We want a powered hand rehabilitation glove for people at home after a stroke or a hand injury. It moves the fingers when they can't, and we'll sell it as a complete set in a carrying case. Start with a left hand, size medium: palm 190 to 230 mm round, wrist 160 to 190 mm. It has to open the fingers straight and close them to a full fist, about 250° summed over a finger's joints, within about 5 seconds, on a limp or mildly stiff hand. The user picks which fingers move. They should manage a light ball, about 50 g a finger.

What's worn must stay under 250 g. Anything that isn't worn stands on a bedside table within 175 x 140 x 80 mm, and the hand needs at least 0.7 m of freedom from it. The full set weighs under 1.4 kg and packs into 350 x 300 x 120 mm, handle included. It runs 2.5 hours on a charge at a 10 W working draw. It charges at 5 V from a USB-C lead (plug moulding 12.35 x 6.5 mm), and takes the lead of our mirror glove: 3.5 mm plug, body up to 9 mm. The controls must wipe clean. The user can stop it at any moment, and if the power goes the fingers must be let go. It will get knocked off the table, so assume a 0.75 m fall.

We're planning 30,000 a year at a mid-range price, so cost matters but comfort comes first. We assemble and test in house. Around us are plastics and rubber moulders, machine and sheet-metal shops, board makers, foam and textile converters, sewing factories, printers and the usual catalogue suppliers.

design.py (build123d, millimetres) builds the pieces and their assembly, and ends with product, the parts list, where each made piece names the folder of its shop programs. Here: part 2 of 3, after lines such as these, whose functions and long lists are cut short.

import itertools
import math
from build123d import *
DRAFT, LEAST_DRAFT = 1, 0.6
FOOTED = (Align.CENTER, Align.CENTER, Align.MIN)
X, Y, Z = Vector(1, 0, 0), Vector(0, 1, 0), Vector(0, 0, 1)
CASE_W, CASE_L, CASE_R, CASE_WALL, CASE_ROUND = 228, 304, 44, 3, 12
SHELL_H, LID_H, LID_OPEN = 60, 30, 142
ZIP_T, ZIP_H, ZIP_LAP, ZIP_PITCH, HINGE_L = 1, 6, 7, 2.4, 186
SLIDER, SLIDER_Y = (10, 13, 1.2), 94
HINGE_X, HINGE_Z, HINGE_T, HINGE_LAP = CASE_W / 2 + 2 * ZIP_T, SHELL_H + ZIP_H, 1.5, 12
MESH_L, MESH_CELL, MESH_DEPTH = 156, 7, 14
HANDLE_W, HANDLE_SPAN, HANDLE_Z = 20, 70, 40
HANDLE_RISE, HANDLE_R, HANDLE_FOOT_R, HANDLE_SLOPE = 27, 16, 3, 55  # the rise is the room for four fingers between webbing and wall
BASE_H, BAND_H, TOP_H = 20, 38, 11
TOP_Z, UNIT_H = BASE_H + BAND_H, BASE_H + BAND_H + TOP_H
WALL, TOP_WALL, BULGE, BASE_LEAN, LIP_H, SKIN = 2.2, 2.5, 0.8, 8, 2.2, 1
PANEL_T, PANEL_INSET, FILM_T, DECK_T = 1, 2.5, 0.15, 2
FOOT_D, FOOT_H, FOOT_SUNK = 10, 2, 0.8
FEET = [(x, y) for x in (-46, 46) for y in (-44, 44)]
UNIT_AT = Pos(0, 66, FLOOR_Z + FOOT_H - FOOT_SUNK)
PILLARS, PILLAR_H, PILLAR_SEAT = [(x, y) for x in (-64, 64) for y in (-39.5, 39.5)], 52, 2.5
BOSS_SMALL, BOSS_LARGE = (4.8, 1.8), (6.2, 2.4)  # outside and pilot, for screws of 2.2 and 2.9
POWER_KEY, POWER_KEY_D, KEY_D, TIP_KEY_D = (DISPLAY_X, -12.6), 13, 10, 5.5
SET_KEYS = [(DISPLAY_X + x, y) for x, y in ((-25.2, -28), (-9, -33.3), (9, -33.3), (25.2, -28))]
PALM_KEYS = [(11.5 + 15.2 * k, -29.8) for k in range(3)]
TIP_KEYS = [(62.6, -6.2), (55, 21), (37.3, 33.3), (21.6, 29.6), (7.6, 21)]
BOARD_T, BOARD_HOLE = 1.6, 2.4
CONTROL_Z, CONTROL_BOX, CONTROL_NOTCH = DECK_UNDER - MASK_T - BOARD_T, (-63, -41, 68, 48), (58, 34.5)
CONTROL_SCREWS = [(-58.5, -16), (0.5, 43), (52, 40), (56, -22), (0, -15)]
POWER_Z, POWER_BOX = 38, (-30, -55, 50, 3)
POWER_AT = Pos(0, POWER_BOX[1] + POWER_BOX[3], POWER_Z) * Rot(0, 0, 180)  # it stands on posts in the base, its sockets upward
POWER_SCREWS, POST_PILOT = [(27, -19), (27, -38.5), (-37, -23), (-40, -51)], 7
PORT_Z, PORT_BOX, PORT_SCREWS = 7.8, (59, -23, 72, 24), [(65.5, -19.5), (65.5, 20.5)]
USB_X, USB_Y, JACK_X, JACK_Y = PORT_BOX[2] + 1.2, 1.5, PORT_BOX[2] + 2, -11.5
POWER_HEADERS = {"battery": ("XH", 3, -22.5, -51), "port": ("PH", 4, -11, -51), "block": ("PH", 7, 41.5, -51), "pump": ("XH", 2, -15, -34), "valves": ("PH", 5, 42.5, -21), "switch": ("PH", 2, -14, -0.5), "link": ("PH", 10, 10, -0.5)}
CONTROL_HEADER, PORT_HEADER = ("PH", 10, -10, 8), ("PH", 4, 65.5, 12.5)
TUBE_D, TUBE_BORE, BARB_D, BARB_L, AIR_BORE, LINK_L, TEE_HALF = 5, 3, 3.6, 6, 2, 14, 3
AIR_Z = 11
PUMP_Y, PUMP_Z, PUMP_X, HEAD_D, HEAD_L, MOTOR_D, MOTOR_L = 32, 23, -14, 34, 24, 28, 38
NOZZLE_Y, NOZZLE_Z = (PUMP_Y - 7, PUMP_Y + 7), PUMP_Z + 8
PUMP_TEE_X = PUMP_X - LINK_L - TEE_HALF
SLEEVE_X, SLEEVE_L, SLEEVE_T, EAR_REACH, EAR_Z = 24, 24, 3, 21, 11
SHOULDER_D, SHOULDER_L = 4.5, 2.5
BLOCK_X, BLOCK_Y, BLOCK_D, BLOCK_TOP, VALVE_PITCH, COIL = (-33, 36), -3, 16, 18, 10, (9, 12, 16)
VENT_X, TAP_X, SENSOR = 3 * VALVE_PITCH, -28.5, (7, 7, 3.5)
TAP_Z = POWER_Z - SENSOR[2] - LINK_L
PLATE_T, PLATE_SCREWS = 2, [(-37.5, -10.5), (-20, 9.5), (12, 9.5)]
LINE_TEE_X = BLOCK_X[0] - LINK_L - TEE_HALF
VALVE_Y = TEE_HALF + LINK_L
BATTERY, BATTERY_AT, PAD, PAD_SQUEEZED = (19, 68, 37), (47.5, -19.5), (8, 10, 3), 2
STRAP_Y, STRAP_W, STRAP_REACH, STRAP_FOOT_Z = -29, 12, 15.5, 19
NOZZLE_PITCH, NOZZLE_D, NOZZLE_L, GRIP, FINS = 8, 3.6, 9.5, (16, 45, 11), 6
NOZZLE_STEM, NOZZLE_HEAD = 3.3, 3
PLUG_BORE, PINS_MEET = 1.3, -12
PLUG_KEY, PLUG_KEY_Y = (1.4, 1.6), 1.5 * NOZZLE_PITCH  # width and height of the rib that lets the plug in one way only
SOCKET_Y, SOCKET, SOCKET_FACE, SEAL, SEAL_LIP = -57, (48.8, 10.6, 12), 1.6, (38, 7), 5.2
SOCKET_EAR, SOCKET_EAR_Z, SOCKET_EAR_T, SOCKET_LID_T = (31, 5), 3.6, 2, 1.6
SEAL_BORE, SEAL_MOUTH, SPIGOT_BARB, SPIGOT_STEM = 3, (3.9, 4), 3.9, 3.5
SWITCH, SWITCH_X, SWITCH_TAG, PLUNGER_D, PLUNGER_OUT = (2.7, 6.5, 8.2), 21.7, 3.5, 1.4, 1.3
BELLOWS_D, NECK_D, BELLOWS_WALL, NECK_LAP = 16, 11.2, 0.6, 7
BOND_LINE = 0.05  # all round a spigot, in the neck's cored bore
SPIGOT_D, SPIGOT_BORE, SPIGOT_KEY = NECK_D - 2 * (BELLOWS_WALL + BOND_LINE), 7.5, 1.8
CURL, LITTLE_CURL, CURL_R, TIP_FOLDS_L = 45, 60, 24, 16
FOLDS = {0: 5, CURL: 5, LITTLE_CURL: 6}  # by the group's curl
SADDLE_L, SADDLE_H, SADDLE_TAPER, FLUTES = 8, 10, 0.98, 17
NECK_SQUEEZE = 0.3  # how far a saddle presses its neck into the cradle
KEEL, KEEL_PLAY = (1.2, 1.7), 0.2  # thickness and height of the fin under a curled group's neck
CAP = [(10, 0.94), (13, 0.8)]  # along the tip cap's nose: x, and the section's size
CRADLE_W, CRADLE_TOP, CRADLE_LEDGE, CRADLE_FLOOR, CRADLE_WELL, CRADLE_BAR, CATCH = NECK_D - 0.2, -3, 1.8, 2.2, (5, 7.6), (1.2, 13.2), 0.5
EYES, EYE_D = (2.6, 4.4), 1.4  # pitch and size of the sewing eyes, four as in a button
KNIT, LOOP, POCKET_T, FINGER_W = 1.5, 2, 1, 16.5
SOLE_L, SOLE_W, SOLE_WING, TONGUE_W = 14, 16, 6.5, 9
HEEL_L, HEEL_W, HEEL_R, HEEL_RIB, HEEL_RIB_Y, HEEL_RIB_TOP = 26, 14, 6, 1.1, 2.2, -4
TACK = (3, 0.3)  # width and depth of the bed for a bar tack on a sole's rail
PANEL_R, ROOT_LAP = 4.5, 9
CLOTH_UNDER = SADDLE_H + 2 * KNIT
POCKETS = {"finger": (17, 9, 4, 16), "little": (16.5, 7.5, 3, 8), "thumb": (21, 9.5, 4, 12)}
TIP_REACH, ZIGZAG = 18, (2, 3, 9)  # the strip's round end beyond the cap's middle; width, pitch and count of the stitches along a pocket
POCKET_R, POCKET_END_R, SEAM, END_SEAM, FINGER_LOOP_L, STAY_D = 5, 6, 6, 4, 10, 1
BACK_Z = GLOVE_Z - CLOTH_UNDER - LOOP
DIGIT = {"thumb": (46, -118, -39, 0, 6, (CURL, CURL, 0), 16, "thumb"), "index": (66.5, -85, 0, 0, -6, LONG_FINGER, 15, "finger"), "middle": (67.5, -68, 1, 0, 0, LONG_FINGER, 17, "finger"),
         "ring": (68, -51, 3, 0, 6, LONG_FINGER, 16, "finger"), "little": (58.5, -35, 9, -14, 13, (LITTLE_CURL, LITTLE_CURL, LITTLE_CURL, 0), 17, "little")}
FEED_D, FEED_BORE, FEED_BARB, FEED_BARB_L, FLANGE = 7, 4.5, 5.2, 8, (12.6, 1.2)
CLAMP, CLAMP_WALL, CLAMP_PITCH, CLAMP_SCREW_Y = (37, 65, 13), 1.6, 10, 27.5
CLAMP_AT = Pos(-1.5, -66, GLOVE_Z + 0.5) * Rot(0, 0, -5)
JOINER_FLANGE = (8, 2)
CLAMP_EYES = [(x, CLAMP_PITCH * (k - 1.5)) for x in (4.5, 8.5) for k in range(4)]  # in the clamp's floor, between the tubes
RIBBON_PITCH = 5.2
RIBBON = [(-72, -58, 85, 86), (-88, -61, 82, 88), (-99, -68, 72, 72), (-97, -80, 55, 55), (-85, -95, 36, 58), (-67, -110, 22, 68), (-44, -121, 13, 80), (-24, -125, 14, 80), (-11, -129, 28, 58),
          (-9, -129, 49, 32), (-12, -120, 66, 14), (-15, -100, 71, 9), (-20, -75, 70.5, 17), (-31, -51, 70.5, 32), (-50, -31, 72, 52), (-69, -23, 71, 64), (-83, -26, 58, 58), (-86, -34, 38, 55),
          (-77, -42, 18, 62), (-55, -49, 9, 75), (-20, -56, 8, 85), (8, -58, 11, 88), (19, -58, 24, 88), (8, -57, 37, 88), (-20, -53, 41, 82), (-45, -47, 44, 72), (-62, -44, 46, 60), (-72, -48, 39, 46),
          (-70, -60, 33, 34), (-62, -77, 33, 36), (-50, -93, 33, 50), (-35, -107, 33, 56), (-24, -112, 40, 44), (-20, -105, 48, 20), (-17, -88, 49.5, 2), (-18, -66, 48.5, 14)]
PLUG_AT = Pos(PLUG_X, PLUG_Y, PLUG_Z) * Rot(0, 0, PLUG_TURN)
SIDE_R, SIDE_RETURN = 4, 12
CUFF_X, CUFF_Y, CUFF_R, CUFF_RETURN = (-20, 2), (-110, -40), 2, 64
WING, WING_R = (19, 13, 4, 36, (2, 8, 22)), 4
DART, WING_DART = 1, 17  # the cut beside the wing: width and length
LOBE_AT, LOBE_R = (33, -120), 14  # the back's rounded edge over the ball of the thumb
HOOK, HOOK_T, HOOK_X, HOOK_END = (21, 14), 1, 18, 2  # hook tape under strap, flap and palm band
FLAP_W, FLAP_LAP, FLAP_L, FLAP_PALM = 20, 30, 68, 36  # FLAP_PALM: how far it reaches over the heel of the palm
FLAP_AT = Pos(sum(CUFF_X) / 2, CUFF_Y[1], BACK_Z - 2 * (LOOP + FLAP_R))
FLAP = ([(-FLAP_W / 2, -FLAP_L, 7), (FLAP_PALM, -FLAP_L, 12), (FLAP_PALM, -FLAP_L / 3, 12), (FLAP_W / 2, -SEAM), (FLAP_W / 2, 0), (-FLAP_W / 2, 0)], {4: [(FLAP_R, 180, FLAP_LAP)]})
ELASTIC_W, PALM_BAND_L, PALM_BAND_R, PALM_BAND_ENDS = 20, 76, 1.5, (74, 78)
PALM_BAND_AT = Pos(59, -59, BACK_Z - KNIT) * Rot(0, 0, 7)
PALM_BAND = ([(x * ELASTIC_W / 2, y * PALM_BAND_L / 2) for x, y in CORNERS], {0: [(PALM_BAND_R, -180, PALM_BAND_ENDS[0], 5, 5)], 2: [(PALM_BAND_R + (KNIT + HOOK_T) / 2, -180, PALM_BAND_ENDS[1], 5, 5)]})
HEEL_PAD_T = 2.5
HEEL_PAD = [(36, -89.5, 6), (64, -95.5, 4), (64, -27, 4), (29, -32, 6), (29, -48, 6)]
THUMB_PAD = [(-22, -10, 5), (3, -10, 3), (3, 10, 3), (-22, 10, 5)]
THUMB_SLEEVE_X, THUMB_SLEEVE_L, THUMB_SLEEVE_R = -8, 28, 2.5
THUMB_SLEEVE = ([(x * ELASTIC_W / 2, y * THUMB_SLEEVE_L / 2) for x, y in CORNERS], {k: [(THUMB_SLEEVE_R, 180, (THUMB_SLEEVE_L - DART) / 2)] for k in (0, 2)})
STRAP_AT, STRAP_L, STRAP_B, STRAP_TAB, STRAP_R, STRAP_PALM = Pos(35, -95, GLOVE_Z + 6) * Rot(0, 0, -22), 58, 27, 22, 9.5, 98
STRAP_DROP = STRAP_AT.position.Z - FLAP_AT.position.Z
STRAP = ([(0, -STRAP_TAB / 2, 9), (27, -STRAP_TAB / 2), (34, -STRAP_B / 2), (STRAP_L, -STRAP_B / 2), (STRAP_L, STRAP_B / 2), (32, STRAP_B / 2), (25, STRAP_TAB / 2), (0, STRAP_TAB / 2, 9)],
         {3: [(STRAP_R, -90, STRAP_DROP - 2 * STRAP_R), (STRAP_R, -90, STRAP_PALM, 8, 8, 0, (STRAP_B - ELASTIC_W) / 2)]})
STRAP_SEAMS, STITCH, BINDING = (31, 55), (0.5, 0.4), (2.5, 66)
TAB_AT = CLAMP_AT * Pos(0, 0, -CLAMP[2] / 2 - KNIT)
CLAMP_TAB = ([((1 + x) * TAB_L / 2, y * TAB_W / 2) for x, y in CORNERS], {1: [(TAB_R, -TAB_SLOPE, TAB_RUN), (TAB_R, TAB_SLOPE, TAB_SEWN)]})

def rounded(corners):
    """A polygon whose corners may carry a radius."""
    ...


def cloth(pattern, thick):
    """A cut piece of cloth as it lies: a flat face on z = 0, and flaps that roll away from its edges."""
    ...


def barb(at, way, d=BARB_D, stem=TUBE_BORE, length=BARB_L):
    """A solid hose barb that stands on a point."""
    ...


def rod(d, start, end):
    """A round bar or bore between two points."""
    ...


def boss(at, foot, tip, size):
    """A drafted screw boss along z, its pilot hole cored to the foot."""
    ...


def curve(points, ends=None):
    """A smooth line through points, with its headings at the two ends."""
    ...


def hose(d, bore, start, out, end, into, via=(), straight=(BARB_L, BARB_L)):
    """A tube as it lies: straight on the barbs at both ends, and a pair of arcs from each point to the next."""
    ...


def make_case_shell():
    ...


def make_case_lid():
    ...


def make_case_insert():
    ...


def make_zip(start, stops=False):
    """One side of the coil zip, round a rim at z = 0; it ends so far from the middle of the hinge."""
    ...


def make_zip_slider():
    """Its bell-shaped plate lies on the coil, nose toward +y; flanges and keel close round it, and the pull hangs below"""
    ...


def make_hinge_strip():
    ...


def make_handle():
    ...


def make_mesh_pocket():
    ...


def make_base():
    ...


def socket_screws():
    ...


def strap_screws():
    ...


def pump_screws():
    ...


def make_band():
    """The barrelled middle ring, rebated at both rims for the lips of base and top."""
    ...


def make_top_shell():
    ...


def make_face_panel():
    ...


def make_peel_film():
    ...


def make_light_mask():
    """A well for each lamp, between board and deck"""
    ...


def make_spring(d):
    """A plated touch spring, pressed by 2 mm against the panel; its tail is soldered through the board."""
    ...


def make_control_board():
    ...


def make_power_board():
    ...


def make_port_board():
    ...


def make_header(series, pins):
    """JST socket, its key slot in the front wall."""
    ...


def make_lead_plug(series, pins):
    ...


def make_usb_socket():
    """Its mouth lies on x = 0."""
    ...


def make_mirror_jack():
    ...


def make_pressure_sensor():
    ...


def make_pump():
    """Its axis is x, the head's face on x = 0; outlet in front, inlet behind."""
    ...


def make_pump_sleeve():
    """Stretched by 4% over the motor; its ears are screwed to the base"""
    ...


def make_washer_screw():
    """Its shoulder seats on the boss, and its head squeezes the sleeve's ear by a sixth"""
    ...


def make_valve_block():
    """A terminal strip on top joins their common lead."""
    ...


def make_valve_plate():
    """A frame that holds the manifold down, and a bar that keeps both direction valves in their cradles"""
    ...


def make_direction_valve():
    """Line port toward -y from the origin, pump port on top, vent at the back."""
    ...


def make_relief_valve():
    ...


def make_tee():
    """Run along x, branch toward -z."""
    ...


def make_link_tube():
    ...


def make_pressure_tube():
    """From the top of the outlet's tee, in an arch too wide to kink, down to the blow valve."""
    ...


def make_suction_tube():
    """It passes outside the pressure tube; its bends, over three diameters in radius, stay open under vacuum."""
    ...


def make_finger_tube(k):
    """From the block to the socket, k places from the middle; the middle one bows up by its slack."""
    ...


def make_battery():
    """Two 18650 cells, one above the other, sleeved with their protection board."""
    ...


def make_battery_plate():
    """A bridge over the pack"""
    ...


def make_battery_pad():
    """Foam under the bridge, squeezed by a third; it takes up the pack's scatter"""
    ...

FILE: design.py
def make_socket_body():
    """Its face lies on y = 0; it holds the seal and the switch that senses the plug"""
    wide, deep, high = SOCKET
    back = Plane.XZ.offset(-deep)
    with BuildPart() as body:
        with BuildSketch(back):
            RectangleRounded(wide, high, 1.5)
        extrude(amount=deep, taper=LEAST_DRAFT)
        with BuildSketch(back):
            with Locations((0, SOCKET_EAR_Z + SOCKET_EAR_T / 2)):
                Rectangle(2 * SOCKET_EAR[0] + 7, SOCKET_EAR_T + 0.06)
        extrude(amount=deep - 1, taper=LEAST_DRAFT)
        with BuildSketch():
            with Locations([(s * SOCKET_EAR[0], SOCKET_EAR[1]) for s in (-1, 1)]):
                Circle(BOARD_HOLE / 2)
                Trapezoid(BOARD_HOLE + 0.2, deep - SOCKET_EAR[1], 89, rotation=180, align=(Align.CENTER, Align.MAX))
        extrude(amount=high, mode=Mode.SUBTRACT)
        with BuildSketch(back):
            SlotOverall(SEAL[0] + 0.4, SEAL[1] + 0.4)
            with Locations((-SWITCH_X, 0)):
                Rectangle(SWITCH[0], SWITCH[2])
        extrude(amount=deep - SOCKET_FACE, taper=LEAST_DRAFT, mode=Mode.SUBTRACT)
        with BuildSketch(back):
            with Locations((SWITCH_X, 0)):
                Rectangle(SWITCH[0] + 0.3, SWITCH[2] + 0.3)
        extrude(amount=SWITCH[1], taper=LEAST_DRAFT, mode=Mode.SUBTRACT)
        with Locations([Plane.XZ.location * Pos(x, 0, -SOCKET_FACE) for x in row(NOZZLE_PITCH)]):
            Cone(NOZZLE_D / 2 + 0.2, NOZZLE_D / 2 + 0.7, SOCKET_FACE, align=FOOTED, mode=Mode.SUBTRACT)
        add(rod(PLUNGER_D + 0.4, (SWITCH_X, 0, 0), (SWITCH_X, deep, 0)), mode=Mode.SUBTRACT)
    return body.part


def make_socket_seal():
    """Five sleeves, squeezed 15% by the nozzles' heads, hold the plug with about 15 N against 7 N of air and plunger; the lid presses their lips"""
    long = SOCKET[1] - SOCKET_FACE
    with BuildPart() as seal:
        with BuildSketch(Plane.XZ):
            SlotOverall(*SEAL)
        extrude(amount=0.8 - long)
        add([rod(SEAL_LIP, (x, 1, 0), (x, long + 0.6, 0)) for x in row(NOZZLE_PITCH)])
        with Locations([Pos(x, 0) * Rot(-90, 0, 0) for x in row(NOZZLE_PITCH)]):
            Cylinder(SEAL_BORE / 2, long + 1, align=FOOTED, mode=Mode.SUBTRACT)
            Cone(SEAL_MOUTH[0] / 2, SEAL_BORE / 2, SEAL_MOUTH[1], align=FOOTED, mode=Mode.SUBTRACT)
    return seal.part


def make_socket_lid():
    """It carries five barbs; two tongues locate it in the body for solvent welding"""
    with BuildPart() as lid:
        with BuildSketch(Plane.XZ):
            RectangleRounded(SOCKET[0], SOCKET[2], 1.5)
            with Locations((SWITCH_X, 0)):
                SlotOverall(7, 1.8, rotation=90, mode=Mode.SUBTRACT)
        extrude(amount=-SOCKET_LID_T)
        with BuildSketch():
            Rectangle(SOCKET[0] + 2, 2 * SOCKET_LID_T)
        extrude(amount=SOCKET[2], both=True, taper=LEAST_DRAFT, mode=Mode.INTERSECT)
        with BuildSketch(Plane.XZ):
            with GridLocations(1, SEAL[1] - 0.7, 1, 2):
                Rectangle(SEAL[0] - SEAL[1], 1)
        extrude(amount=0.6)
        add([barb((x, SOCKET_LID_T - 0.1, 0), Y, SPIGOT_BARB, SPIGOT_STEM, BARB_L + 0.1) for x in row(NOZZLE_PITCH)])
        with Locations([Pos(x, 0) * Rot(-90, 0, 0) for x in row(NOZZLE_PITCH)]):
            Cone(0.83, 0.75, SOCKET_LID_T + BARB_L, align=FOOTED, mode=Mode.SUBTRACT)
    return lid.part


def make_plug_switch():
    """Its back lies on y = 0, against the lid."""
    with BuildPart() as switch:
        with Locations((0, -SWITCH[1] / 2)):
            Box(*SWITCH)
        with Locations([(0, SWITCH_TAG / 2, z) for z in (-2, 2)]):
            Box(0.5, SWITCH_TAG, 0.9)
        add(rod(PLUNGER_D + 0.1, -Y * SWITCH[1], Y * (2 + PLUNGER_OUT - SWITCH[1])), mode=Mode.SUBTRACT)
    return switch.part


def make_switch_plunger():
    """It stands proud of the socket's face, and the plug presses it in."""
    with BuildPart() as plunger:
        add(rod(PLUNGER_D, -Y * PLUNGER_OUT, Y * (SOCKET[1] - SWITCH[1] + 2)))
    return plunger.part


# ---------------------------------------------------------------- glove


def along_folds(curl, share=1.0):
    """A place on the axis of a group of folds, from the saddle behind it."""
    if not curl:
        return Pos(SADDLE_L / 2 + share * TIP_FOLDS_L, 0, 0)
    return Pos(SADDLE_L / 2, 0, -CURL_R) * Rot(0, share * curl, 0) * Pos(0, 0, CURL_R)


def next_saddle(curl):
    return along_folds(curl) * Pos(SADDLE_L / 2, 0, 0)


def fold_form(curl, longer=0, inside=False):
    """A group of folds as one solid, or the hollow inside it. It starts in a neck. A curled group ends in a stiff spigot for the next neck, the straight one in a closed bead behind the tip cap's throat."""
    wall, count = BELLOWS_WALL * inside, FOLDS[curl]
    root, crest, lap, half = NECK_D / 2 - wall, BELLOWS_D / 2 - wall, NECK_LAP / 2, SADDLE_L / 2
    # rings as (way along the axis, radius): the flank that leaves a root, and half of the crest
    flank, ridge = ([(0.4, root), (0.8, root + 0.35)], [(0.15, crest), (0.35, crest - 0.2)]) if inside else ([(0.25, root)], [(0.4, crest), (0.9, crest - 0.55)])
    rings = [(Pos(), -lap - longer, root)]
    for k in range(count):
        before, middle, after = (along_folds(curl, (k + share) / count) for share in (0, 0.5, 1))
        rings += [(before, x, r) for x, r in flank] + [(middle, -x, r) for x, r in ridge[::-1]] + [(middle, x, r) for x, r in ridge] + [(after, -x, r) for x, r in flank[::-1]]
    if curl and inside:
        end = [(-half - 0.2, root), (-half, SPIGOT_BORE / 2), (lap + longer, SPIGOT_BORE / 2)]
    elif curl:
        end = [(-lap - 0.1, root), (-lap, SPIGOT_D / 2), (lap - 0.5, SPIGOT_D / 2), (lap, SPIGOT_D / 2 - 0.4)]
    elif inside:
        end = [(half + 0.3, root)]
    else:
        end = [(half, root), (half + 0.1, FLANGE[0] / 2), (half + FLANGE[1], FLANGE[0] / 2), (half + FLANGE[1] + 0.3, 1)]
    with BuildPart() as form:
        for place, x, r in rings + [(next_saddle(curl), x, r) for x, r in end]:
            with BuildSketch(place * Plane.YZ.offset(x).location):
                Circle(r)
        loft(ruled=True)
        if not inside:  # a notch in the neck's rim takes the key at the root of a spigot
            add(rod(SPIGOT_KEY + 2 * BOND_LINE, (-lap, SPIGOT_D / 2 - 0.3, 0), (-lap, crest, 0)), mode=Mode.SUBTRACT)
            if curl:
                add(next_saddle(curl) * rod(SPIGOT_KEY, (-lap, SPIGOT_D / 2 - 0.3, 0), (-lap, root - 0.1, 0)))
                with BuildSketch(Plane.XZ):  # the keel stands in the cradle's slot, so that the curl can't swing out of the finger's plane
                    with Locations((0, -(root + KEEL[1]) / 2)):
                        Rectangle(NECK_LAP - 2 * KEEL_PLAY, root + KEEL[1])
                extrude(amount=KEEL[0] / 2, both=True, taper=DRAFT)
    return form.part


def make_bellows(curl):
    """One group of folds, moulded on a core that sizes bore and wall; the neck stretches by 48% as it is blown off. A digit's groups are solvent-bonded into one tube, which the saddles grip over each bond."""
    with BuildPart() as bellows:
        add(fold_form(curl))
        add(fold_form(curl, 1, inside=True), mode=Mode.SUBTRACT)
    return bellows.part


def saddle_section(size=1.0):
    """A fluted arch on a flat foot."""
    with BuildSketch() as section:
        Circle(BELLOWS_D / 2 * size)
        with Locations((0, -SADDLE_H * size / 2)):
            Rectangle(BELLOWS_D * size, SADDLE_H * size)
        with PolarLocations((BELLOWS_D / 2 + 0.25) * size, FLUTES, 10, 160, endpoint=True):
            Circle(0.55 * size, mode=Mode.SUBTRACT)
    return section.sketch


def saddle_throat():
    """The room for neck and cradle between a saddle's legs, which end in catches with a lead-in"""
    half, ledge, tip = NECK_D / 2, CRADLE_LEDGE - SADDLE_H - 0.03, CRADLE_W / 2 - CATCH
    side = [(half, -NECK_SQUEEZE), (half, ledge), (tip, ledge), (tip, ledge - 0.5), (tip + 1.4, ledge - 3)]
    with BuildPart() as throat:
        for x, size in ((-SADDLE_L / 2, 1 / SADDLE_TAPER), (SADDLE_L / 2, 1)):
            with BuildSketch(Plane.YZ.offset(x)):
                with Locations((0, -NECK_SQUEEZE * size)):
                    Circle(half * size)
                Polygon(*[(y * size, z * size) for y, z in side[::-1]], *[(-y * size, z * size) for y, z in side], align=None)
        loft(ruled=True)
    return throat.part


def make_saddle():
    """It snaps onto its cradle and squeezes the neck between them; the first of each digit is the collar."""
    with BuildPart() as saddle:
        loft([Plane.YZ.offset(-SADDLE_L / 2) * saddle_section(), Plane.YZ.offset(SADDLE_L / 2) * saddle_section(SADDLE_TAPER)], ruled=True)
        add(saddle_throat(), mode=Mode.SUBTRACT)
    return saddle.part


def cap_room():
    """The hollow of the tip cap's nose, open below"""
    with BuildPart() as room:
        for place, r, z in ((Pos(SADDLE_L / 2, 0, 0), FLANGE[0] / 2 + 0.5, 0), (Pos(CAP[-1][0] - 1.5, 0, 0) * Rot(0, -DRAFT, 0), 5.2, -1.2)):
            with BuildSketch(place * Plane.YZ.location):
                with BuildLine():
                    Polyline((r, z), (r + 0.3, -SADDLE_H - 1), (-r - 0.3, -SADDLE_H - 1), (-r, z))
                    ThreePointArc((-r, z), (0, z + r - 0.1), (r, z))
                make_face()
        loft(ruled=True)
    return room.part


def make_tip_cap():
    """A saddle with a nose that covers the bellows' closed end."""
    nose = [Plane.YZ.offset(x) * Pos(0, 0.8 * SADDLE_H * (size - SADDLE_TAPER)) * saddle_section(size) for x, size in ((SADDLE_L / 2, SADDLE_TAPER), *CAP)]
    with BuildPart() as cap:
        loft([Plane.YZ.offset(-SADDLE_L / 2) * saddle_section(), *nose], ruled=True)
        add([saddle_throat(), cap_room()], mode=Mode.SUBTRACT)
    return cap.part


def cradle_windows():
    """The openings in a sole under the cradle's ledges."""
    with BuildSketch() as windows:
        with GridLocations(1, CRADLE_W - 2 * CATCH + 0.9, 1, 2):
            Rectangle(SADDLE_L + 0.1, 1.2)
    return windows.sketch


def tack_beds():
    """Room for the thread between a sole's rails and the saddle's legs."""
    with BuildPart() as beds:
        with Locations([(0, s * (CRADLE_W + SOLE_W) / 2, -SADDLE_H) for s in (-1, 1)]):
            Box(TACK[0], SOLE_W, 2 * TACK[1])
    return beds.part


def sole_outline(half, tongue, wing):
    """A sole so far to each side of the saddle's middle; tongue: length, width and corner radius of what stands out behind it."""
    corners = [(-half, -SOLE_W / 2 - wing, 0.5), (half, -SOLE_W / 2 - wing, 1), (half, SOLE_W / 2, 1), (-half, SOLE_W / 2, 0.5)]
    if tongue:
        long, wide, r = tongue
        corners += [(-half, wide / 2, 0.4), (-long, wide / 2, r), (-long, -wide / 2, r), (-half, -wide / 2, 0.4)]
    return rounded(corners)


def make_cradle(toe=False, heel=False, wing=0):
    """A bed for the neck on a sole as wide as the strip. Before the bellows goes in it is sewn on through its open well, and bar-tacked round both rails against rolling and slewing.
    The cap's has a toe against tipping. A collar's has a long ribbed heel, which spreads 9 N over 220 mm2 of the glove's back; the ribs also stop the nipple's flange against a pull on the hose"""
    long, ledge, foot = SADDLE_L + 0.1 + 2 * CRADLE_BAR[0], CRADLE_LEDGE - SADDLE_H, -SADDLE_H - KNIT
    tongue = (HEEL_L, HEEL_W, HEEL_R) if heel else (SOLE_L, TONGUE_W, 2) if toe else None
    outline = sole_outline(long / 2 + 0.3, tongue, wing)
    with BuildPart() as cradle:
        with BuildSketch(Plane.XY.offset(ledge)):
            RectangleRounded(SADDLE_L, CRADLE_W, 0.4)
        extrude(amount=CRADLE_TOP - ledge, taper=DRAFT)
        add(rod(NECK_D, -X * long, X * long), mode=Mode.SUBTRACT)
        with BuildSketch(Plane.XY.offset(ledge)):
            Rectangle(long, CRADLE_W - 2 * CATCH - 0.3)
            with GridLocations(long - CRADLE_BAR[0], 1, 2, 1):
                Rectangle(*CRADLE_BAR)
        extrude(amount=-CRADLE_LEDGE)
        with BuildSketch(Plane.XY.offset(foot)):
            add(outline)
            add(cradle_windows(), mode=Mode.SUBTRACT)
        extrude(amount=KNIT)
        add(tack_beds(), mode=Mode.SUBTRACT)
        if heel:
            with BuildSketch(Plane.XY.offset(foot)):
                add(outline)
                Rectangle(2 * ROOT_LAP + 0.4, 3 * SOLE_W, mode=Mode.SUBTRACT)
            extrude(amount=-KNIT)
            for y in (-HEEL_RIB_Y, HEEL_RIB_Y):
                for z, front, back, thick in ((-SADDLE_H, long / 2 - 0.1, HEEL_L - 5, HEEL_RIB + 0.2), (HEEL_RIB_TOP, long / 2 + 0.05, ROOT_LAP, HEEL_RIB)):
                    with BuildSketch(Plane.XY.offset(z)):
                        with Locations((-(front + back) / 2, y)):
                            Rectangle(back - front, thick)
                loft()
        if tongue:
            with Locations([(2.5 - tongue[0], y, foot) for y in (-EYES[0], 0, EYES[0])]):
                Cylinder(EYE_D / 2, 2 * KNIT, mode=Mode.SUBTRACT)
        with BuildSketch(Plane.XY.offset(CRADLE_FLOOR - SADDLE_H)):
            RectangleRounded(*CRADLE_WELL, 0.8)
            Rectangle(SADDLE_L, KEEL[0] + KEEL_PLAY)
        extrude(amount=SADDLE_H, taper=-DRAFT, mode=Mode.SUBTRACT)
        with GridLocations(*EYES, 2, 2):
            Cylinder(EYE_D / 2, -2 * foot, mode=Mode.SUBTRACT)
    return cradle.part


def make_nipple():
    """Its flange stands on the y-z plane, between the collar and the heel's ribs. Its spigot is bonded into the first neck, and its barb takes the feed tube"""
    long, (d, t) = (SADDLE_L + NECK_LAP) / 2, FLANGE
    with BuildPart() as nipple:
        with BuildSketch(Plane.XY):
            Polygon((-t, 0), (0, 0), (0, SPIGOT_BORE / 2 - 0.2), (long, SPIGOT_BORE / 2), (long, SPIGOT_D / 2 - 0.3), (long - 0.5, SPIGOT_D / 2), (0, SPIGOT_D / 2), (-0.03, d / 2), (0.1 - t, d / 2), (-t, FEED_BORE / 2), align=None)
        revolve(axis=Axis.X)
        add(barb(-X * t, -X, FEED_BARB, FEED_BORE, FEED_BARB_L))
        add(rod(2.2, X, -X * 20), mode=Mode.SUBTRACT)
    return nipple.part


def make_joiner():
    """A reducer from the ribbon to a feed tube"""
    d, t = JOINER_FLANGE
    with BuildPart() as joiner:
        Cylinder(d / 2, t, rotation=(0, 90, 0))
        add(barb(X * t / 2, X, FEED_BARB, FEED_BORE, FEED_BARB_L))
        add(barb(-X * t / 2, -X))
        add(rod(1.6, X * 20, -X * 20), mode=Mode.SUBTRACT)
    return joiner.part


def row(pitch):
    return [pitch * k for k in range(-2, 3)]


def clamp_half(side):
    """Lid (1) or base (-1) of the clamp; they part on the tubes' axes."""
    long, wide, high = CLAMP[0], CLAMP[1], CLAMP[2] / 2
    inner = side * (high - CLAMP_WALL)
    with BuildPart() as half:
        with BuildSketch():
            RectangleRounded(long, wide, 2.5)
        extrude(amount=high, dir=Z * side, taper=1.5)
        fillet(half.edges().group_by(Axis.Z)[-1 if side > 0 else 0], 1.4)
        with BuildSketch():
            RectangleRounded(long - 2 * CLAMP_WALL, wide - 2 * CLAMP_WALL, 1)
        extrude(amount=high - CLAMP_WALL, dir=Z * side, taper=1.5, mode=Mode.SUBTRACT)
        with BuildSketch(Plane.XY.offset(inner)):
            with GridLocations(JOINER_FLANGE[1] + 1.6, 1, 2, 1):
                Rectangle(1.3, 4 * CLAMP_PITCH + 5)  # ribs that hold the joiners
        extrude(amount=high - CLAMP_WALL, dir=-Z * side, taper=DRAFT)
        for y in row(CLAMP_PITCH):
            add([rod(FEED_D + 0.1, (0, y, 0), (long, y, 0)), rod(TUBE_D + 0.1, (0, y, 0), (-long, y, 0))], mode=Mode.SUBTRACT)
    return half.part


def make_clamp_lid():
    with BuildPart() as lid:
        add(clamp_half(1))
        add([boss((0, y), CLAMP[2] / 2 - CLAMP_WALL, -0.6, BOSS_SMALL) for y in (-CLAMP_SCREW_Y, CLAMP_SCREW_Y)])
    return lid.part


def make_clamp_base():
    with BuildPart() as base:
        add(clamp_half(-1))
        with Locations([(0, y, -CLAMP[2] / 2 + 0.5) for y in (-CLAMP_SCREW_Y, CLAMP_SCREW_Y)]):
            Cone(3.45, 3.35, CLAMP[2] / 2 - 0.5, align=FOOTED)
        with Locations([(0, y, -0.6) for y in (-CLAMP_SCREW_Y, CLAMP_SCREW_Y)]):
            Cylinder(BOSS_SMALL[0] / 2 + 0.1, 1, align=FOOTED, mode=Mode.SUBTRACT)  # pilot for the lid's boss
            Cylinder(BOARD_HOLE / 2, 20, mode=Mode.SUBTRACT)
        with Locations([(0, y, -CLAMP[2] / 2) for y in (-CLAMP_SCREW_Y, CLAMP_SCREW_Y)]):
            Cone(2.4, 2.3, CLAMP[2] / 2 - 2.2, align=FOOTED, mode=Mode.SUBTRACT)
        with Locations(CLAMP_EYES):
            Cylinder(EYE_D / 2, CLAMP[2], mode=Mode.SUBTRACT)  # the tab is sewn on through these
    return base.part


def make_clamp_tab():
    """Webbing sewn under the clamp and, ahead of it, on the glove's back: a tug on the ribbon goes into the cloth and not into the feed tubes"""
    return cloth(CLAMP_TAB, KNIT)


def make_plug():
    """Five nozzles along x, in front of a finned grip. Turned over, its key meets the base's wall 2 mm before its face reaches the switch."""
    long, wide, high = GRIP
    with BuildPart() as plug:
        with BuildSketch():
            with Locations((-long / 2, 0)):
                with GridLocations((long - 1.2) / (FINS - 1), 1, FINS, 1):
                    Rectangle(1.2, wide + 2)
        extrude(amount=high / 2 + 0.5, both=True, taper=DRAFT)
        with BuildSketch(Plane.YZ):
            RectangleRounded(wide, high, 3)
        extrude(amount=-long, mode=Mode.INTERSECT)
        with Locations((-long / 2, 0)):
            Box(long - 1, wide - 1.5, 1.4)
        with BuildSketch(Plane.XY.offset(high / 2 + PLUG_KEY[1])):
            with Locations((-long / 2, PLUG_KEY_Y)):
                Rectangle(long - 0.5, PLUG_KEY[0])
        extrude(amount=-high / 2 - PLUG_KEY[1], taper=-DRAFT)
        for y in row(NOZZLE_PITCH):
            add([rod(5.4, (-0.5, y, 0), (0.5 - long, y, 0)), barb((-long + 0.5, y, 0), -X, BARB_D + 0.1, TUBE_BORE + 0.25, BARB_L + 0.5)])
            add([rod(NOZZLE_STEM, (-0.5, y, 0), (NOZZLE_L - 1, y, 0)), rod(NOZZLE_D, (NOZZLE_L - NOZZLE_HEAD, y, 0), (NOZZLE_L, y, 0))])
        chamfer(plug.edges().filter_by(GeomType.CIRCLE).group_by(Axis.X)[-1], 0.3)
        for y in row(NOZZLE_PITCH):
            for way, reach in ((X, NOZZLE_L - PINS_MEET), (-X, PINS_MEET + long + BARB_L)):
                with Locations(Plane((PINS_MEET, y), z_dir=way)):
                    Cone(PLUG_BORE / 2, PLUG_BORE / 2 + reach * math.tan(math.radians(LEAST_DRAFT)), reach, align=FOOTED, mode=Mode.SUBTRACT)
    return plug.part


def saddles(name):
    """Where the collar, the saddles and the tip cap of a digit lie."""
    x, y, heading, dip, roll, curls = DIGIT[name][:6]
    turn = Rot(0, 0, heading) * Rot(0, dip, 0) * Rot(roll, 0, 0)
    up = turn.z_axis.direction
    rise = WING[0] * math.hypot(up.X, up.Y) if name == "little" else 0
    places = [Pos(x, y, BACK_Z + LOOP / 2 + rise + (CLOTH_UNDER + LOOP / 2) * up.Z) * turn]
    for curl in curls:
        places.append(places[-1] * next_saddle(curl))
    return places


def point(place, *xyz):
    return (place * Pos(*xyz)).position


def make_feed_tube(name):
    y, collar = row(CLAMP_PITCH)[list(DIGIT).index(name)], saddles(name)[0]
    start = JOINER_FLANGE[1] / 2 + 0.3
    return hose(FEED_D, FEED_BORE, point(CLAMP_AT, start, y, 0), CLAMP_AT.x_axis.direction, point(collar, -SADDLE_L / 2 - FLANGE[1], 0, 0), collar.x_axis.direction, straight=(CLAMP[0] / 2 - start, FEED_BARB_L))


def ribbon_planes(count=44):
    """Cross-sections along the coil, x across the ribbon."""
    middle, planes = curve([r[:3] for r in RIBBON]), []
    runs = [0, *itertools.accumulate(math.dist(a[:3], b[:3]) for a, b in zip(RIBBON, RIBBON[1:]))]
    heading = Edge.make_spline([Vector(run, r[3]) for run, r in zip(runs, RIBBON)], parameters=runs)
    for u in (runs[-1] * k / count for k in range(count + 1)):
        at, ahead, turn = (Vector(line.geom_adaptor().Value(v)) for line, v in ((middle, u), (middle, u + 0.01), (heading, u)))
        way, across = (ahead - at).normalized(), X.rotate(Axis.Z, turn.Y)
        planes.append(Plane(at, x_dir=across - way * across.dot(way), z_dir=way))
    return planes


def make_ribbon():
    """Five tubes side by side, coiled in three turns and parted at both ends."""
    planes, seat, tubes = ribbon_planes(), JOINER_FLANGE[1] / 2 + 0.3, []
    for x, at_clamp, at_plug in zip(row(RIBBON_PITCH), row(CLAMP_PITCH), row(NOZZLE_PITCH)):
        coil = [p.from_local_coords((x, 0)) for p in planes]
        tubes.append(hose(TUBE_D, TUBE_BORE, point(CLAMP_AT, -seat, at_clamp, 0), -CLAMP_AT.x_axis.direction, point(PLUG_AT, -GRIP[0], -at_plug, 0), PLUG_AT.x_axis.direction, coil, (CLAMP[0] / 2 - seat, BARB_L)))
    return Part([tube.solid() for tube in tubes])


def wing():
    """The two ends of the wing's crease, and its flap."""
    crease, reach, start, end, shape = WING
    foot = saddles("little")[0] * Pos(0, 0, -CLOTH_UNDER - LOOP / 2)
    up = foot.z_axis.direction
    tilt, out = up.get_angle(Z), -Vector(up.X, up.Y).normalized()
    lead = (WING_R + LOOP / 2) * math.tan(math.radians(tilt / 2))
    root = foot.position - out * (crease * up.Z + lead)
    return [tuple(root + Z.cross(out) * side)[:2] for side in (start, end)], [(WING_R, tilt, crease - lead + reach, *shape)]


def dart(crease, length):
    """The far side of the cut beside the wing, from its open end."""
    along = (Vector(crease[1]) - Vector(crease[0])).normalized()
    return [tuple(Vector(crease[0]) - along * DART + along.cross(Z) * reach)[:2] for reach in (length, 0)]

def back_pattern():
    (x0, x1), (y0, y1), (crease, flap), (lobe_x, lobe_y) = CUFF_X, CUFF_Y, wing(), LOBE_AT
    side, apex = (crease[1][0] - 2, crease[1][1] - 1), lobe_y - LOBE_R * math.sqrt(2)
    thumb = [(lobe_x - 15, apex + 15, 6), (lobe_x, apex, LOBE_R), (lobe_x + 29, apex + 29, 2)]
    corners = [(x0, y0), (x1, y0), (x1 + DART, y0), (x1 + DART, -123, 2), *thumb, (76, -117, 2), (80, -102, 2), (72, -95, 2), (74, -41, 2), *dart(crease, WING_DART), *crease, side, (x1, -31), (x1, y1, 2), (x0, y1, 2)]
    return corners, {0: [(CUFF_R, -180, CUFF_RETURN, 5, 5)], corners.index(crease[0]): flap, corners.index(side): [(SIDE_R, -180, SIDE_RETURN)]}


def make_glove_back():
    """One uncut face carries the thumb's collar back to the cuff, which ends 88 behind the fingers' collars and passes round the thumb's side of the wrist."""
    return cloth(back_pattern(), LOOP)


def make_wrist_flap():
    """Sewn under the cuff on the little finger's side, it covers the heel of the palm and hooks on the cuff's end below the wrist: a girth of 155 to 195"""
    return cloth(FLAP, LOOP)


def panel_pattern(curl, tail=0):
    """From the middle of one cradle, or so far behind it, to the middle of the next."""
    straight = SADDLE_L / 2 + (CURL_R - CLOTH_UNDER - PANEL_R) * math.tan(math.radians(curl / 2))
    return [(-tail, -FINGER_W / 2), (straight, -FINGER_W / 2), (straight, FINGER_W / 2), (-tail, FINGER_W / 2)], {1: [(PANEL_R, -curl, straight)]}


def make_finger_back(curl, tail=0):
    """Elastane knit on neoprene under one group of folds. It gives by 80%, and follows the skin over a knuckle; the root's panel laps on the glove's back.
    A digit's strip is a single ply, cut in a panel to each bend and butted with a zigzag seam 4 wide under each cradle"""
    return cloth(panel_pattern(curl, tail), KNIT)


def tip_pattern(kind, inset=0.0, start=-SADDLE_L - TIP_FOLDS_L):
    half, end = POCKETS[kind][0] / 2 + POCKET_T - inset, TIP_REACH - inset
    return [(start, -half), (end, -half, half - 1), (end, half, half - 1), (start, half)], {}


def make_finger_tip(kind):
    """The last panel, from the last saddle to beyond the cap; it is the pocket's back."""
    return cloth(tip_pattern(kind), KNIT)


def sleeve_pattern(wide, deep, start, end, closed=False):
    """A floor under the finger, whose walls rise to the strip and turn in under it as seam allowances."""
    flat = wide / 2 - POCKET_R
    walls = {0: (POCKET_R, SEAM), 2: (POCKET_R, SEAM), **({1: (POCKET_END_R, END_SEAM)} if closed else {})}
    return [(start, -flat), (end, -flat), (end, flat), (start, flat)], {edge: [(r, 90, deep - r - POCKET_T), (POCKET_T, 90, seam)] for edge, (r, seam) in walls.items()}


def pocket_pattern(kind):
    wide, deep, behind, beyond = POCKETS[kind]
    return sleeve_pattern(wide, deep, -SADDLE_L - TIP_FOLDS_L - behind, beyond - POCKET_END_R, closed=True)


def make_tip_pocket(kind):
    """Stretch knit that grips the digit's last two bones, closed over the fingertip."""
    return cloth(pocket_pattern(kind), POCKET_T)


def loop_pattern(kind):
    return sleeve_pattern(*POCKETS[kind][:2], -FINGER_LOOP_L / 2, FINGER_LOOP_L / 2)


def make_finger_loop(kind):
    """Stretch knit that keeps the bellows down on a finger's first bone, and the stays at its sides; its ends are caught in the seam of two panels"""
    return cloth(loop_pattern(kind), POCKET_T)


def make_palm_band():
    """Loop-faced elastic, 246 long, sewn to the back right under the collars. It opens flat for a clenched hand, and is drawn tight and hooked on itself round a palm of 180 to 240; so it holds the collars down."""
    return cloth(PALM_BAND, KNIT)


def make_thumb_sleeve():
    """Firm elastic round the root of the thumb, sewn through the back to the collar's sole: it holds that collar down. Its girth of 72, of which the pad inside takes up about 5, is for a thumb of 73 to 90 there."""
    return cloth(THUMB_SLEEVE, KNIT)


def make_heel_pad():
    """Neoprene lined with knit, sewn under the palm band; it spreads the push of the four fingers' heels."""
    return cloth((HEEL_PAD, {}), HEEL_PAD_T)


def make_thumb_pad():
    """The same under the thumb's heel, sewn into the thumb sleeve."""
    return cloth((THUMB_PAD, {}), HEEL_PAD_T)


def make_strap():
    """Sewn on the wrist flap, it crosses the palm, comes up between thumb and index, and is drawn tight and hooked on the back. So it rings the ball of the thumb, and keeps the glove from riding up the arm."""
    return cloth(STRAP, KNIT)


def make_hook_patch():
    with BuildPart() as patch:
        with BuildSketch():
            RectangleRounded(*HOOK, 2)
        extrude(amount=HOOK_T)
    return patch.part


def make_box_stitch():
    with BuildPart() as seam:
        with BuildSketch():
            RectangleRounded(HOOK[0] - 0.5, HOOK[1] - 0.5, 1)
            RectangleRounded(HOOK[0] - 1.5, HOOK[1] - 1.5, 0.5, mode=Mode.SUBTRACT)
        extrude(amount=STITCH[1])
    return seam.part


def make_strap_seam():
    with BuildPart() as seam:
        Box(STITCH[0], STRAP_B - 3, STITCH[1], align=FOOTED)
    return seam.part


def make_tip_seam(kind):
    """The stitching round the cap."""
    with BuildPart() as seam:
        with BuildSketch():
            add(rounded(tip_pattern(kind, 0.6, -SADDLE_L / 2)[0]))
            add(rounded(tip_pattern(kind, 0.6 + STITCH[0])[0]), mode=Mode.SUBTRACT)
        extrude(amount=STITCH[1])
    return seam.part


def make_pocket_seam():
    """The zigzag along one side of a pocket."""
    wide, pitch, count = ZIGZAG
    line = [(k * pitch / 2, (-1) ** k * (wide - STITCH[0]) / 2) for k in range(2 * count + 1)]
    with BuildPart() as seam:
        with BuildSketch():
            Polygon(*[(x, y - STITCH[0] / 2) for x, y in line], *[(x, y + STITCH[0] / 2) for x, y in line[::-1]], align=None)
        extrude(amount=STITCH[1] / 2)
    return seam.part


def make_binding():
    """The overlocked edge of a rounded corner of the back."""
    wide, angle = BINDING
    with BuildPart() as binding:
        with BuildSketch(Plane.XZ.rotated((0, 0, -angle / 2))):
            with Locations((LOBE_R - wide / 2, STITCH[1] / 2)):
                Rectangle(wide, STITCH[1])
        revolve(axis=Axis.Z, revolution_arc=angle)
    return binding.part


# ---------------------------------------------------------------- where the pieces lie

FLIP = Rot(0, 180, 0)
HALF_TURN = Rot(0, 0, 180)
LID_AT = Pos(HINGE_X, 0, HINGE_Z) * Rot(0, LID_OPEN, 0) * Pos(-HINGE_X, 0, ZIP_H + LID_H) * FLIP
PUMP_AT = UNIT_AT * Pos(PUMP_X, PUMP_Y, PUMP_Z)
SOCKET_AT = UNIT_AT * Pos(0, SOCKET_Y, AIR_Z)
LINE_TEE_AT = UNIT_AT * Pos(LINE_TEE_X, BLOCK_Y, AIR_Z)
PUMP_TEES = [UNIT_AT * Pos(PUMP_TEE_X, y, NOZZLE_Z) for y in NOZZLE_Y]
VALVES = [LINE_TEE_AT * turn * Pos(0, VALVE_Y, 0) for turn in (Rot(), HALF_TURN)]
ALONG_X, ALONG_Y = Rot(0, 90, 0), Rot(-90, 0, 0)
LINKS = [*(tee * Pos(TEE_HALF, 0, 0) * ALONG_X for tee in PUMP_TEES), *(tee * Pos(0, 0, -TEE_HALF - LINK_L) for tee in PUMP_TEES),
         LINE_TEE_AT * Pos(TEE_HALF, 0, 0) * ALONG_X, *(valve * Pos(0, -LINK_L, 0) * ALONG_Y for valve in VALVES)]
# each socket's series and count of pins, and its place
HEADERS = {**{name: (h[:2], UNIT_AT * POWER_AT * Pos(*h[2:], BOARD_T)) for name, h in POWER_HEADERS.items()},
           "control": (CONTROL_HEADER[:2], UNIT_AT * Pos(*CONTROL_HEADER[2:], CONTROL_Z) * FLIP), "ports": (PORT_HEADER[:2], UNIT_AT * Pos(*PORT_HEADER[2:], PORT_Z + BOARD_T))}
CHAINS = {name: saddles(name) for name in DIGIT}
LONG_CHAINS = [CHAINS[name] for name in ("index", "middle", "ring")]
THUMB, LITTLE = CHAINS["thumb"], CHAINS["little"]
UNDER = Pos(0, 0, -CLOTH_UNDER)
THUMB_SLEEVE_AT = Pos(*DIGIT["thumb"][:2], BACK_Z - 2 * (THUMB_SLEEVE_R + KNIT)) * Rot(0, 0, DIGIT["thumb"][2]) * Pos(THUMB_SLEEVE_X, 0)
BAND_HOOK_AT = PALM_BAND_AT * Pos(0, (PALM_BAND_L + HOOK[0]) / 2 + HOOK_END - PALM_BAND_ENDS[1], -2 * PALM_BAND_R - KNIT - HOOK_T) * Rot(0, 0, 90)
STRAP_STITCHES = [*(STRAP_AT * Pos(x, 0, KNIT) for x in STRAP_SEAMS), STRAP_AT * Pos(STRAP_SEAMS[0], 0, -STRAP_DROP - KNIT) * FLIP * Rot(0, 0, 90)]
BOX_STITCHES = [STRAP_AT * Pos(HOOK_X, 0, KNIT), STRAP_AT * Pos(STRAP_L - STRAP_PALM + HOOK_X, 0, -STRAP_DROP - KNIT) * FLIP, BAND_HOOK_AT * Pos(0, 0, -KNIT) * FLIP]


def pocket_floor(kind):
    return UNDER * Pos(0, 0, -POCKETS[kind][1] - 2 * POCKET_T)


def pocket_seams(name):
    wide, _, behind, _ = POCKETS[DIGIT[name][-1]]
    return [CHAINS[name][-1] * UNDER * Pos(POCKET_T - SADDLE_L - TIP_FOLDS_L - behind, s * (wide / 2 + POCKET_T), -2 * POCKET_T - ZIGZAG[0] / 2) * Rot(-90 * s, 0, 0) for s in (-1, 1)]


def bindings():
    return [Pos(*LOBE_AT, BACK_Z + LOOP) * Rot(0, 0, -102), Pos(10 - LOBE_R, -112, BACK_Z + LOOP)]


def in_unit(points, z, turn=Rot()):
    return [UNIT_AT * Pos(*p, z) * turn for p in points]


def sockets(series, pins):
    return [place for kind, place in HEADERS.values() if kind == (series, pins)]


def connector_name(series, pins):
    return f"{pins} way" + " large" * ((series, pins) == POWER_HEADERS["pump"][:2])


def make_tapping_screw(d, length, head, high):
    with BuildPart() as screw:
        with BuildSketch(Plane.XZ):
            Polygon((0, -length), (0.1 * d, -length), (d / 2, 0.8 * d - length), (d / 2, 0), (head / 2, 0), (head / 2, 0.58 * high), (0.33 * head, high), (0, high), align=None)
        revolve(axis=Axis.Z)
        with Locations((0, 0, high)):
            Box(0.55 * head, 0.6, high, mode=Mode.SUBTRACT)
            Box(0.6, 0.55 * head, high, mode=Mode.SUBTRACT)
    return screw.part


def make_foot():
    with BuildPart() as foot:
        with Locations((0, 0, -FOOT_H)):
            Cone(0.42 * FOOT_D, FOOT_D / 2, FOOT_H, align=FOOTED)
    return foot.part


if __name__ == "__main__":
    slider, foot, washer_screw, hook = make_zip_slider(), make_foot(), make_washer_screw(), make_hook_patch()
    small_screw, long_screw = make_tapping_screw(2.2, 6.5, 4.2, 1.83), make_tapping_screw(2.9, 13, 5.5, 2.41)
    tee, link, valve, relief = make_tee(), make_link_tube(), make_direction_valve(), make_relief_valve()
    inner_tube, outer_tube, key_spring, tip_spring = make_finger_tube(1), make_finger_tube(2), make_spring(KEY_D), make_spring(TIP_KEY_D)
    header, lead_plug = ({kind: make(*kind) for kind, _ in HEADERS.values()} for make in (make_header, make_lead_plug))
    bellows, little_bellows, tip_bellows = make_bellows(CURL), make_bellows(LITTLE_CURL), make_bellows(0)
    saddle, cap, nipple, joiner = make_saddle(), make_tip_cap(), make_nipple(), make_joiner()
    cradle, end_cradle = make_cradle(), make_cradle(toe=True)
    collar_cradle, winged_cradle = make_cradle(heel=True), make_cradle(heel=True, wing=SOLE_WING)
    finger_root, finger_back, little_back = make_finger_back(CURL, ROOT_LAP), make_finger_back(CURL), make_finger_back(LITTLE_CURL)
    finger_tip, pocket, finger_loop = make_finger_tip("finger"), make_tip_pocket("finger"), make_finger_loop("finger")
    tip_seam, pocket_seam, strap_seam, box_stitch, binding = make_tip_seam("finger"), make_pocket_seam(), make_strap_seam(), make_box_stitch(), make_binding()
    air_level, spring_z = UNIT_AT * Pos(0, 0, AIR_Z), CONTROL_Z + BOARD_T
    small_screws = {"control": in_unit(CONTROL_SCREWS, CONTROL_Z, FLIP), "power": in_unit(POWER_SCREWS, POWER_Z + BOARD_T), "port": in_unit(PORT_SCREWS, PORT_Z + BOARD_T),
                    "plate": in_unit(PLATE_SCREWS, BLOCK_TOP + PLATE_T), "socket": in_unit(socket_screws(), AIR_Z + SOCKET_EAR_Z + SOCKET_EAR_T),
                    "clamp": [CLAMP_AT * Pos(0, y, -2.2) * FLIP for y in (-CLAMP_SCREW_Y, CLAMP_SCREW_Y)]}
    assembly = Compound(children=[
        make_case_shell(),  # Case shell-1
        make_case_insert(),  # Case insert-1
        LID_AT * make_case_lid(),  # Case lid-1
        Pos(0, 0, SHELL_H) * make_zip(SLIDER_Y - 0.5, stops=True),  # Zip-1
        LID_AT * Pos(0, 0, LID_H) * HALF_TURN * make_zip(SLIDER_Y + SLIDER[1] + 0.3),  # Lid zip-1
        *[Pos(HINGE_X, 0, HINGE_Z - 0.08) * turn * Pos(0, SLIDER_Y) * slider for turn in (Rot(), HALF_TURN)],  # Zip slider
        Pos(CASE_W / 2 - CASE_WALL, 0, HINGE_Z) * Rot(0, -90, 0) * make_hinge_strip(),  # Hinge strip-1
        Pos(-CASE_W / 2 - HANDLE_RISE, 0, HANDLE_Z) * Rot(0, -90, 0) * make_handle(),  # Handle-1
        LID_AT * Pos(0, 0, MESH_DEPTH) * make_mesh_pocket(),  # Mesh pocket-1
        UNIT_AT * make_base(),  # Base-1
        UNIT_AT * Pos(0, 0, BASE_H) * make_band(),  # Band-1
        UNIT_AT * Pos(0, 0, TOP_Z) * make_top_shell(),  # Top shell-1
        UNIT_AT * Pos(0, 0, UNIT_H - PANEL_T) * make_face_panel(),  # Face panel-1
        UNIT_AT * Pos(0, 0, UNIT_H) * make_peel_film(),  # Peel film-1
        UNIT_AT * Pos(0, 0, spring_z) * make_light_mask(),  # Light mask-1
        UNIT_AT * Pos(0, 0, CONTROL_Z) * make_control_board(),  # Control board-1
        UNIT_AT * POWER_AT * make_power_board(),  # Power board-1
        UNIT_AT * Pos(0, 0, PORT_Z) * make_port_board(),  # Port board-1
        UNIT_AT * Pos(*POWER_KEY, spring_z) * make_spring(POWER_KEY_D),  # Power key spring-1
        *[place * key_spring for place in in_unit(SET_KEYS + PALM_KEYS, spring_z)],  # Key spring
        *[place * tip_spring for place in in_unit(TIP_KEYS, spring_z)],  # Fingertip key spring
        *[place * header["PH", 2] for place in sockets("PH", 2)],  # Header 2 way
        *[place * header["XH", 2] for place in sockets("XH", 2)],  # Header 2 way large
        *[place * header["XH", 3] for place in sockets("XH", 3)],  # Header 3 way
        *[place * header["PH", 4] for place in sockets("PH", 4)],  # Header 4 way
        *[place * header["PH", 5] for place in sockets("PH", 5)],  # Header 5 way
        *[place * header["PH", 7] for place in sockets("PH", 7)],  # Header 7 way
        *[place * header["PH", 10] for place in sockets("PH", 10)],  # Header 10 way
        *[place * lead_plug["PH", 2] for place in sockets("PH", 2)],  # Lead plug 2 way
        *[place * lead_plug["XH", 2] for place in sockets("XH", 2)],  # Lead plug 2 way large
        *[place * lead_plug["XH", 3] for place in sockets("XH", 3)],  # Lead plug 3 way
        *[place * lead_plug["PH", 4] for place in sockets("PH", 4)],  # Lead plug 4 way
        *[place * lead_plug["PH", 5] for place in sockets("PH", 5)],  # Lead plug 5 way
        *[place * lead_plug["PH", 7] for place in sockets("PH", 7)],  # Lead plug 7 way
        *[place * lead_plug["PH", 10] for place in sockets("PH", 10)],  # Lead plug 10 way
        UNIT_AT * Pos(USB_X, USB_Y, PORT_Z + BOARD_T) * make_usb_socket(),  # USB socket-1
        UNIT_AT * Pos(JACK_X, JACK_Y, PORT_Z + BOARD_T) * make_mirror_jack(),  # Mirror jack-1
        UNIT_AT * Pos(TAP_X, BLOCK_Y, POWER_Z) * FLIP * make_pressure_sensor(),  # Pressure sensor-1
        PUMP_AT * make_pump(),  # Pump-1
        UNIT_AT * Pos(SLEEVE_X, PUMP_Y, PUMP_Z) * make_pump_sleeve(),  # Pump sleeve-1
        *[place * washer_screw for place in in_unit(pump_screws(), EAR_Z + SHOULDER_L)],  # Pump screw
        UNIT_AT * make_valve_block(),  # Valve block-1
        UNIT_AT * Pos(0, 0, BLOCK_TOP) * make_valve_plate(),  # Valve plate-1
        VALVES[0] * valve,  # Blow valve-1
        VALVES[1] * valve,  # Suction valve-1
        PUMP_TEES[0] * Pos(0, 0, -TEE_HALF - LINK_L) * relief,  # Exhaust valve-1
        PUMP_TEES[1] * Pos(0, 0, -TEE_HALF - LINK_L) * relief,  # Intake valve-1
        *[place * tee for place in (PUMP_TEES[0] * Rot(0, -90, 0), PUMP_TEES[1], LINE_TEE_AT * Rot(0, -90, 0) * Rot(0, 0, 90))],  # Tee
        *[place * link for place in LINKS],  # Link tube
        UNIT_AT * make_pressure_tube(),  # Pressure tube-1
        UNIT_AT * make_suction_tube(),  # Suction tube-1
        UNIT_AT * Pos(TAP_X, BLOCK_Y, TAP_Z) * link,  # Sensor tube-1
        air_level * make_finger_tube(0),  # Middle tube-1
        *[air_level * turn * inner_tube for turn in (FLIP, Rot())],  # Inner tube
        *[air_level * turn * outer_tube for turn in (FLIP, Rot())],  # Outer tube
        UNIT_AT * Pos(*BATTERY_AT, WALL) * make_battery(),  # Battery-1
        UNIT_AT * Pos(BATTERY_AT[0], STRAP_Y, STRAP_FOOT_Z) * make_battery_plate(),  # Battery plate-1
        UNIT_AT * Pos(BATTERY_AT[0], STRAP_Y, WALL + BATTERY[2] + PAD_SQUEEZED - PAD[2]) * make_battery_pad(),  # Battery pad-1
        SOCKET_AT * make_socket_body(),  # Socket body-1
        SOCKET_AT * Pos(0, SOCKET_FACE, 0) * make_socket_seal(),  # Socket seal-1
        SOCKET_AT * Pos(0, SOCKET[1], 0) * make_socket_lid(),  # Socket lid-1
        SOCKET_AT * Pos(SWITCH_X, SOCKET[1], 0) * make_plug_switch(),  # Plug switch-1
        SOCKET_AT * Pos(SWITCH_X, 0, 0) * make_switch_plunger(),  # Switch plunger-1
        *[place * small_screw for places in small_screws.values() for place in places],  # Small screw
        *[place * long_screw for place in in_unit(PILLARS, PILLAR_H - PILLAR_SEAT, FLIP) + in_unit(strap_screws(), STRAP_FOOT_Z + PLATE_T)],  # Long screw
        *[place * foot for place in in_unit(FEET, FOOT_SUNK)],  # Foot
        Pos(0, 0, BACK_Z) * make_glove_back(),  # Glove back-1
        FLAP_AT * make_wrist_flap(),  # Wrist flap-1
        STRAP_AT * make_strap(),  # Strap-1
        PALM_BAND_AT * make_palm_band(),  # Palm band-1
        THUMB_SLEEVE_AT * make_thumb_sleeve(),  # Thumb sleeve-1
        Pos(0, 0, BACK_Z - KNIT - HEEL_PAD_T) * make_heel_pad(),  # Heel pad-1
        THUMB_SLEEVE_AT * Pos(0, 0, KNIT + 2 * THUMB_SLEEVE_R - HEEL_PAD_T) * make_thumb_pad(),  # Thumb pad-1
        TAB_AT * make_clamp_tab(),  # Clamp tab-1
        FLAP_AT * Pos(0, HOOK[0] / 2 + HOOK_END - FLAP_L, LOOP) * Rot(0, 0, 90) * hook,  # Hook patch-1
        STRAP_AT * Pos(HOOK_X, 0, -HOOK_T) * hook,  # Hook patch-2
        BAND_HOOK_AT * hook,  # Hook patch-3
        *[place * box_stitch for place in BOX_STITCHES],  # Box stitch
        *[place * strap_seam for place in STRAP_STITCHES],  # Strap seam
        *[place * binding for place in bindings()],  # Binding
        *[chain[0] * UNDER * finger_root for chain in (THUMB, *LONG_CHAINS)],  # Finger root
        LITTLE[0] * UNDER * make_finger_back(LITTLE_CURL, ROOT_LAP),  # Little root-1
        *[place * UNDER * finger_back for chain in (THUMB, *LONG_CHAINS) for place in chain[1:-2]],  # Finger back
        *[place * UNDER * little_back for place in LITTLE[1:-2]],  # Little back
        THUMB[-1] * UNDER * make_finger_tip("thumb"),  # Thumb tip-1
        *[chain[-1] * UNDER * finger_tip for chain in LONG_CHAINS],  # Finger tip
        LITTLE[-1] * UNDER * make_finger_tip("little"),  # Little tip-1
        THUMB[-1] * UNDER * Pos(0, 0, KNIT) * make_tip_seam("thumb"),  # Thumb seam-1
        *[chain[-1] * UNDER * Pos(0, 0, KNIT) * tip_seam for chain in LONG_CHAINS],  # Finger seam
        LITTLE[-1] * UNDER * Pos(0, 0, KNIT) * make_tip_seam("little"),  # Little seam-1
        THUMB[-1] * pocket_floor("thumb") * make_tip_pocket("thumb"),  # Thumb pocket-1
        *[chain[-1] * pocket_floor("finger") * pocket for chain in LONG_CHAINS],  # Tip pocket
        LITTLE[-1] * pocket_floor("little") * make_tip_pocket("little"),  # Little pocket-1
        *[place * pocket_seam for name in DIGIT for place in pocket_seams(name)],  # Pocket seam
        *[chain[2] * pocket_floor("finger") * finger_loop for chain in LONG_CHAINS],  # Finger loop
        LITTLE[2] * pocket_floor("little") * make_finger_loop("little"),  # Little loop-1
        *[CHAINS[name][0] * winged_cradle for name in ("thumb", "index")],  # Winged cradle
        *[CHAINS[name][0] * collar_cradle for name in ("middle", "ring", "little")],  # Collar cradle
        *[chain[-1] * HALF_TURN * end_cradle for chain in CHAINS.values()],  # End cradle
        *[place * cradle for chain in CHAINS.values() for place in chain[1:-1]],  # Cradle
        *[place * bellows for chain in (THUMB, *LONG_CHAINS) for place in chain[:-2]],  # Bellows
        *[place * little_bellows for place in LITTLE[:-2]],  # Little bellows
        *[chain[-2] * tip_bellows for chain in CHAINS.values()],  # Tip bellows
        *[place * saddle for chain in CHAINS.values() for place in chain[:-1]],  # Saddle
        *[chain[-1] * cap for chain in CHAINS.values()],  # Tip cap
        *[chain[0] * Pos(-SADDLE_L / 2, 0, 0) * nipple for chain in CHAINS.values()],  # Nipple
        make_feed_tube("thumb"),  # Thumb feed tube-1
        make_feed_tube("index"),  # Index feed tube-1
        make_feed_tube("middle"),  # Middle feed tube-1
        make_feed_tube("ring"),  # Ring feed tube-1
        make_feed_tube("little"),  # Little feed tube-1
        *[CLAMP_AT * Pos(0, y, 0) * joiner for y in row(CLAMP_PITCH)],  # Joiner
        CLAMP_AT * make_clamp_base(),  # Clamp base-1
        CLAMP_AT * make_clamp_lid(),  # Clamp lid-1
        make_ribbon(),  # Ribbon-1
        PLUG_AT * make_plug(),  # Plug-1
    ])

    def made(name, material, finish, **more):
        return {name: {"folder": name.lower().replace(" ", "_"), "material": material, "finish": finish, **more}}

    def bought(name, what, material, finish, **more):
        return {name: {"bought": what, "material": material, "finish": finish, **more}}

    def copies(name, count, first=1):
        return [f"{name}-{k}" for k in range(first, first + count)]

    black, black_cloth, orange_cloth = "#1a1a1c plastic", "#161617 fabric", "#f7852e fabric"
    pieces = {
        **made("Case shell", "felt", black_cloth), **made("Case lid", "felt", black_cloth), **made("Case insert", "felt", black_cloth),
        **made("Hinge strip", "fabric", black_cloth), **made("Handle", "fabric", black_cloth),
        **bought("Zip", "nylon coil zip No. 5 with two sliders", "fabric", black, grams=6), **bought("Zip slider", "nylon coil zip No. 5 with two sliders", "zinc", "chrome", grams=2),
        **bought("Lid zip", "nylon coil zip No. 5, second tape", "fabric", black, grams=6),
        **bought("Mesh pocket", "polyester net, cut from the roll", "fabric", "#242426 fabric", grams=4),
        **made("Base", "ABS", black), **made("Band", "ABS", "#e8672a plastic"), **made("Top shell", "ABS", "#2a2a2c plastic"),
        **made("Face panel", "PC", "clear"), **made("Peel film", "PET", "clear"), **made("Light mask", "ABS", "white plastic"),
        **made("Control board", "FR4", black), **made("Power board", "FR4", "green plastic"), **made("Port board", "FR4", "green plastic"),
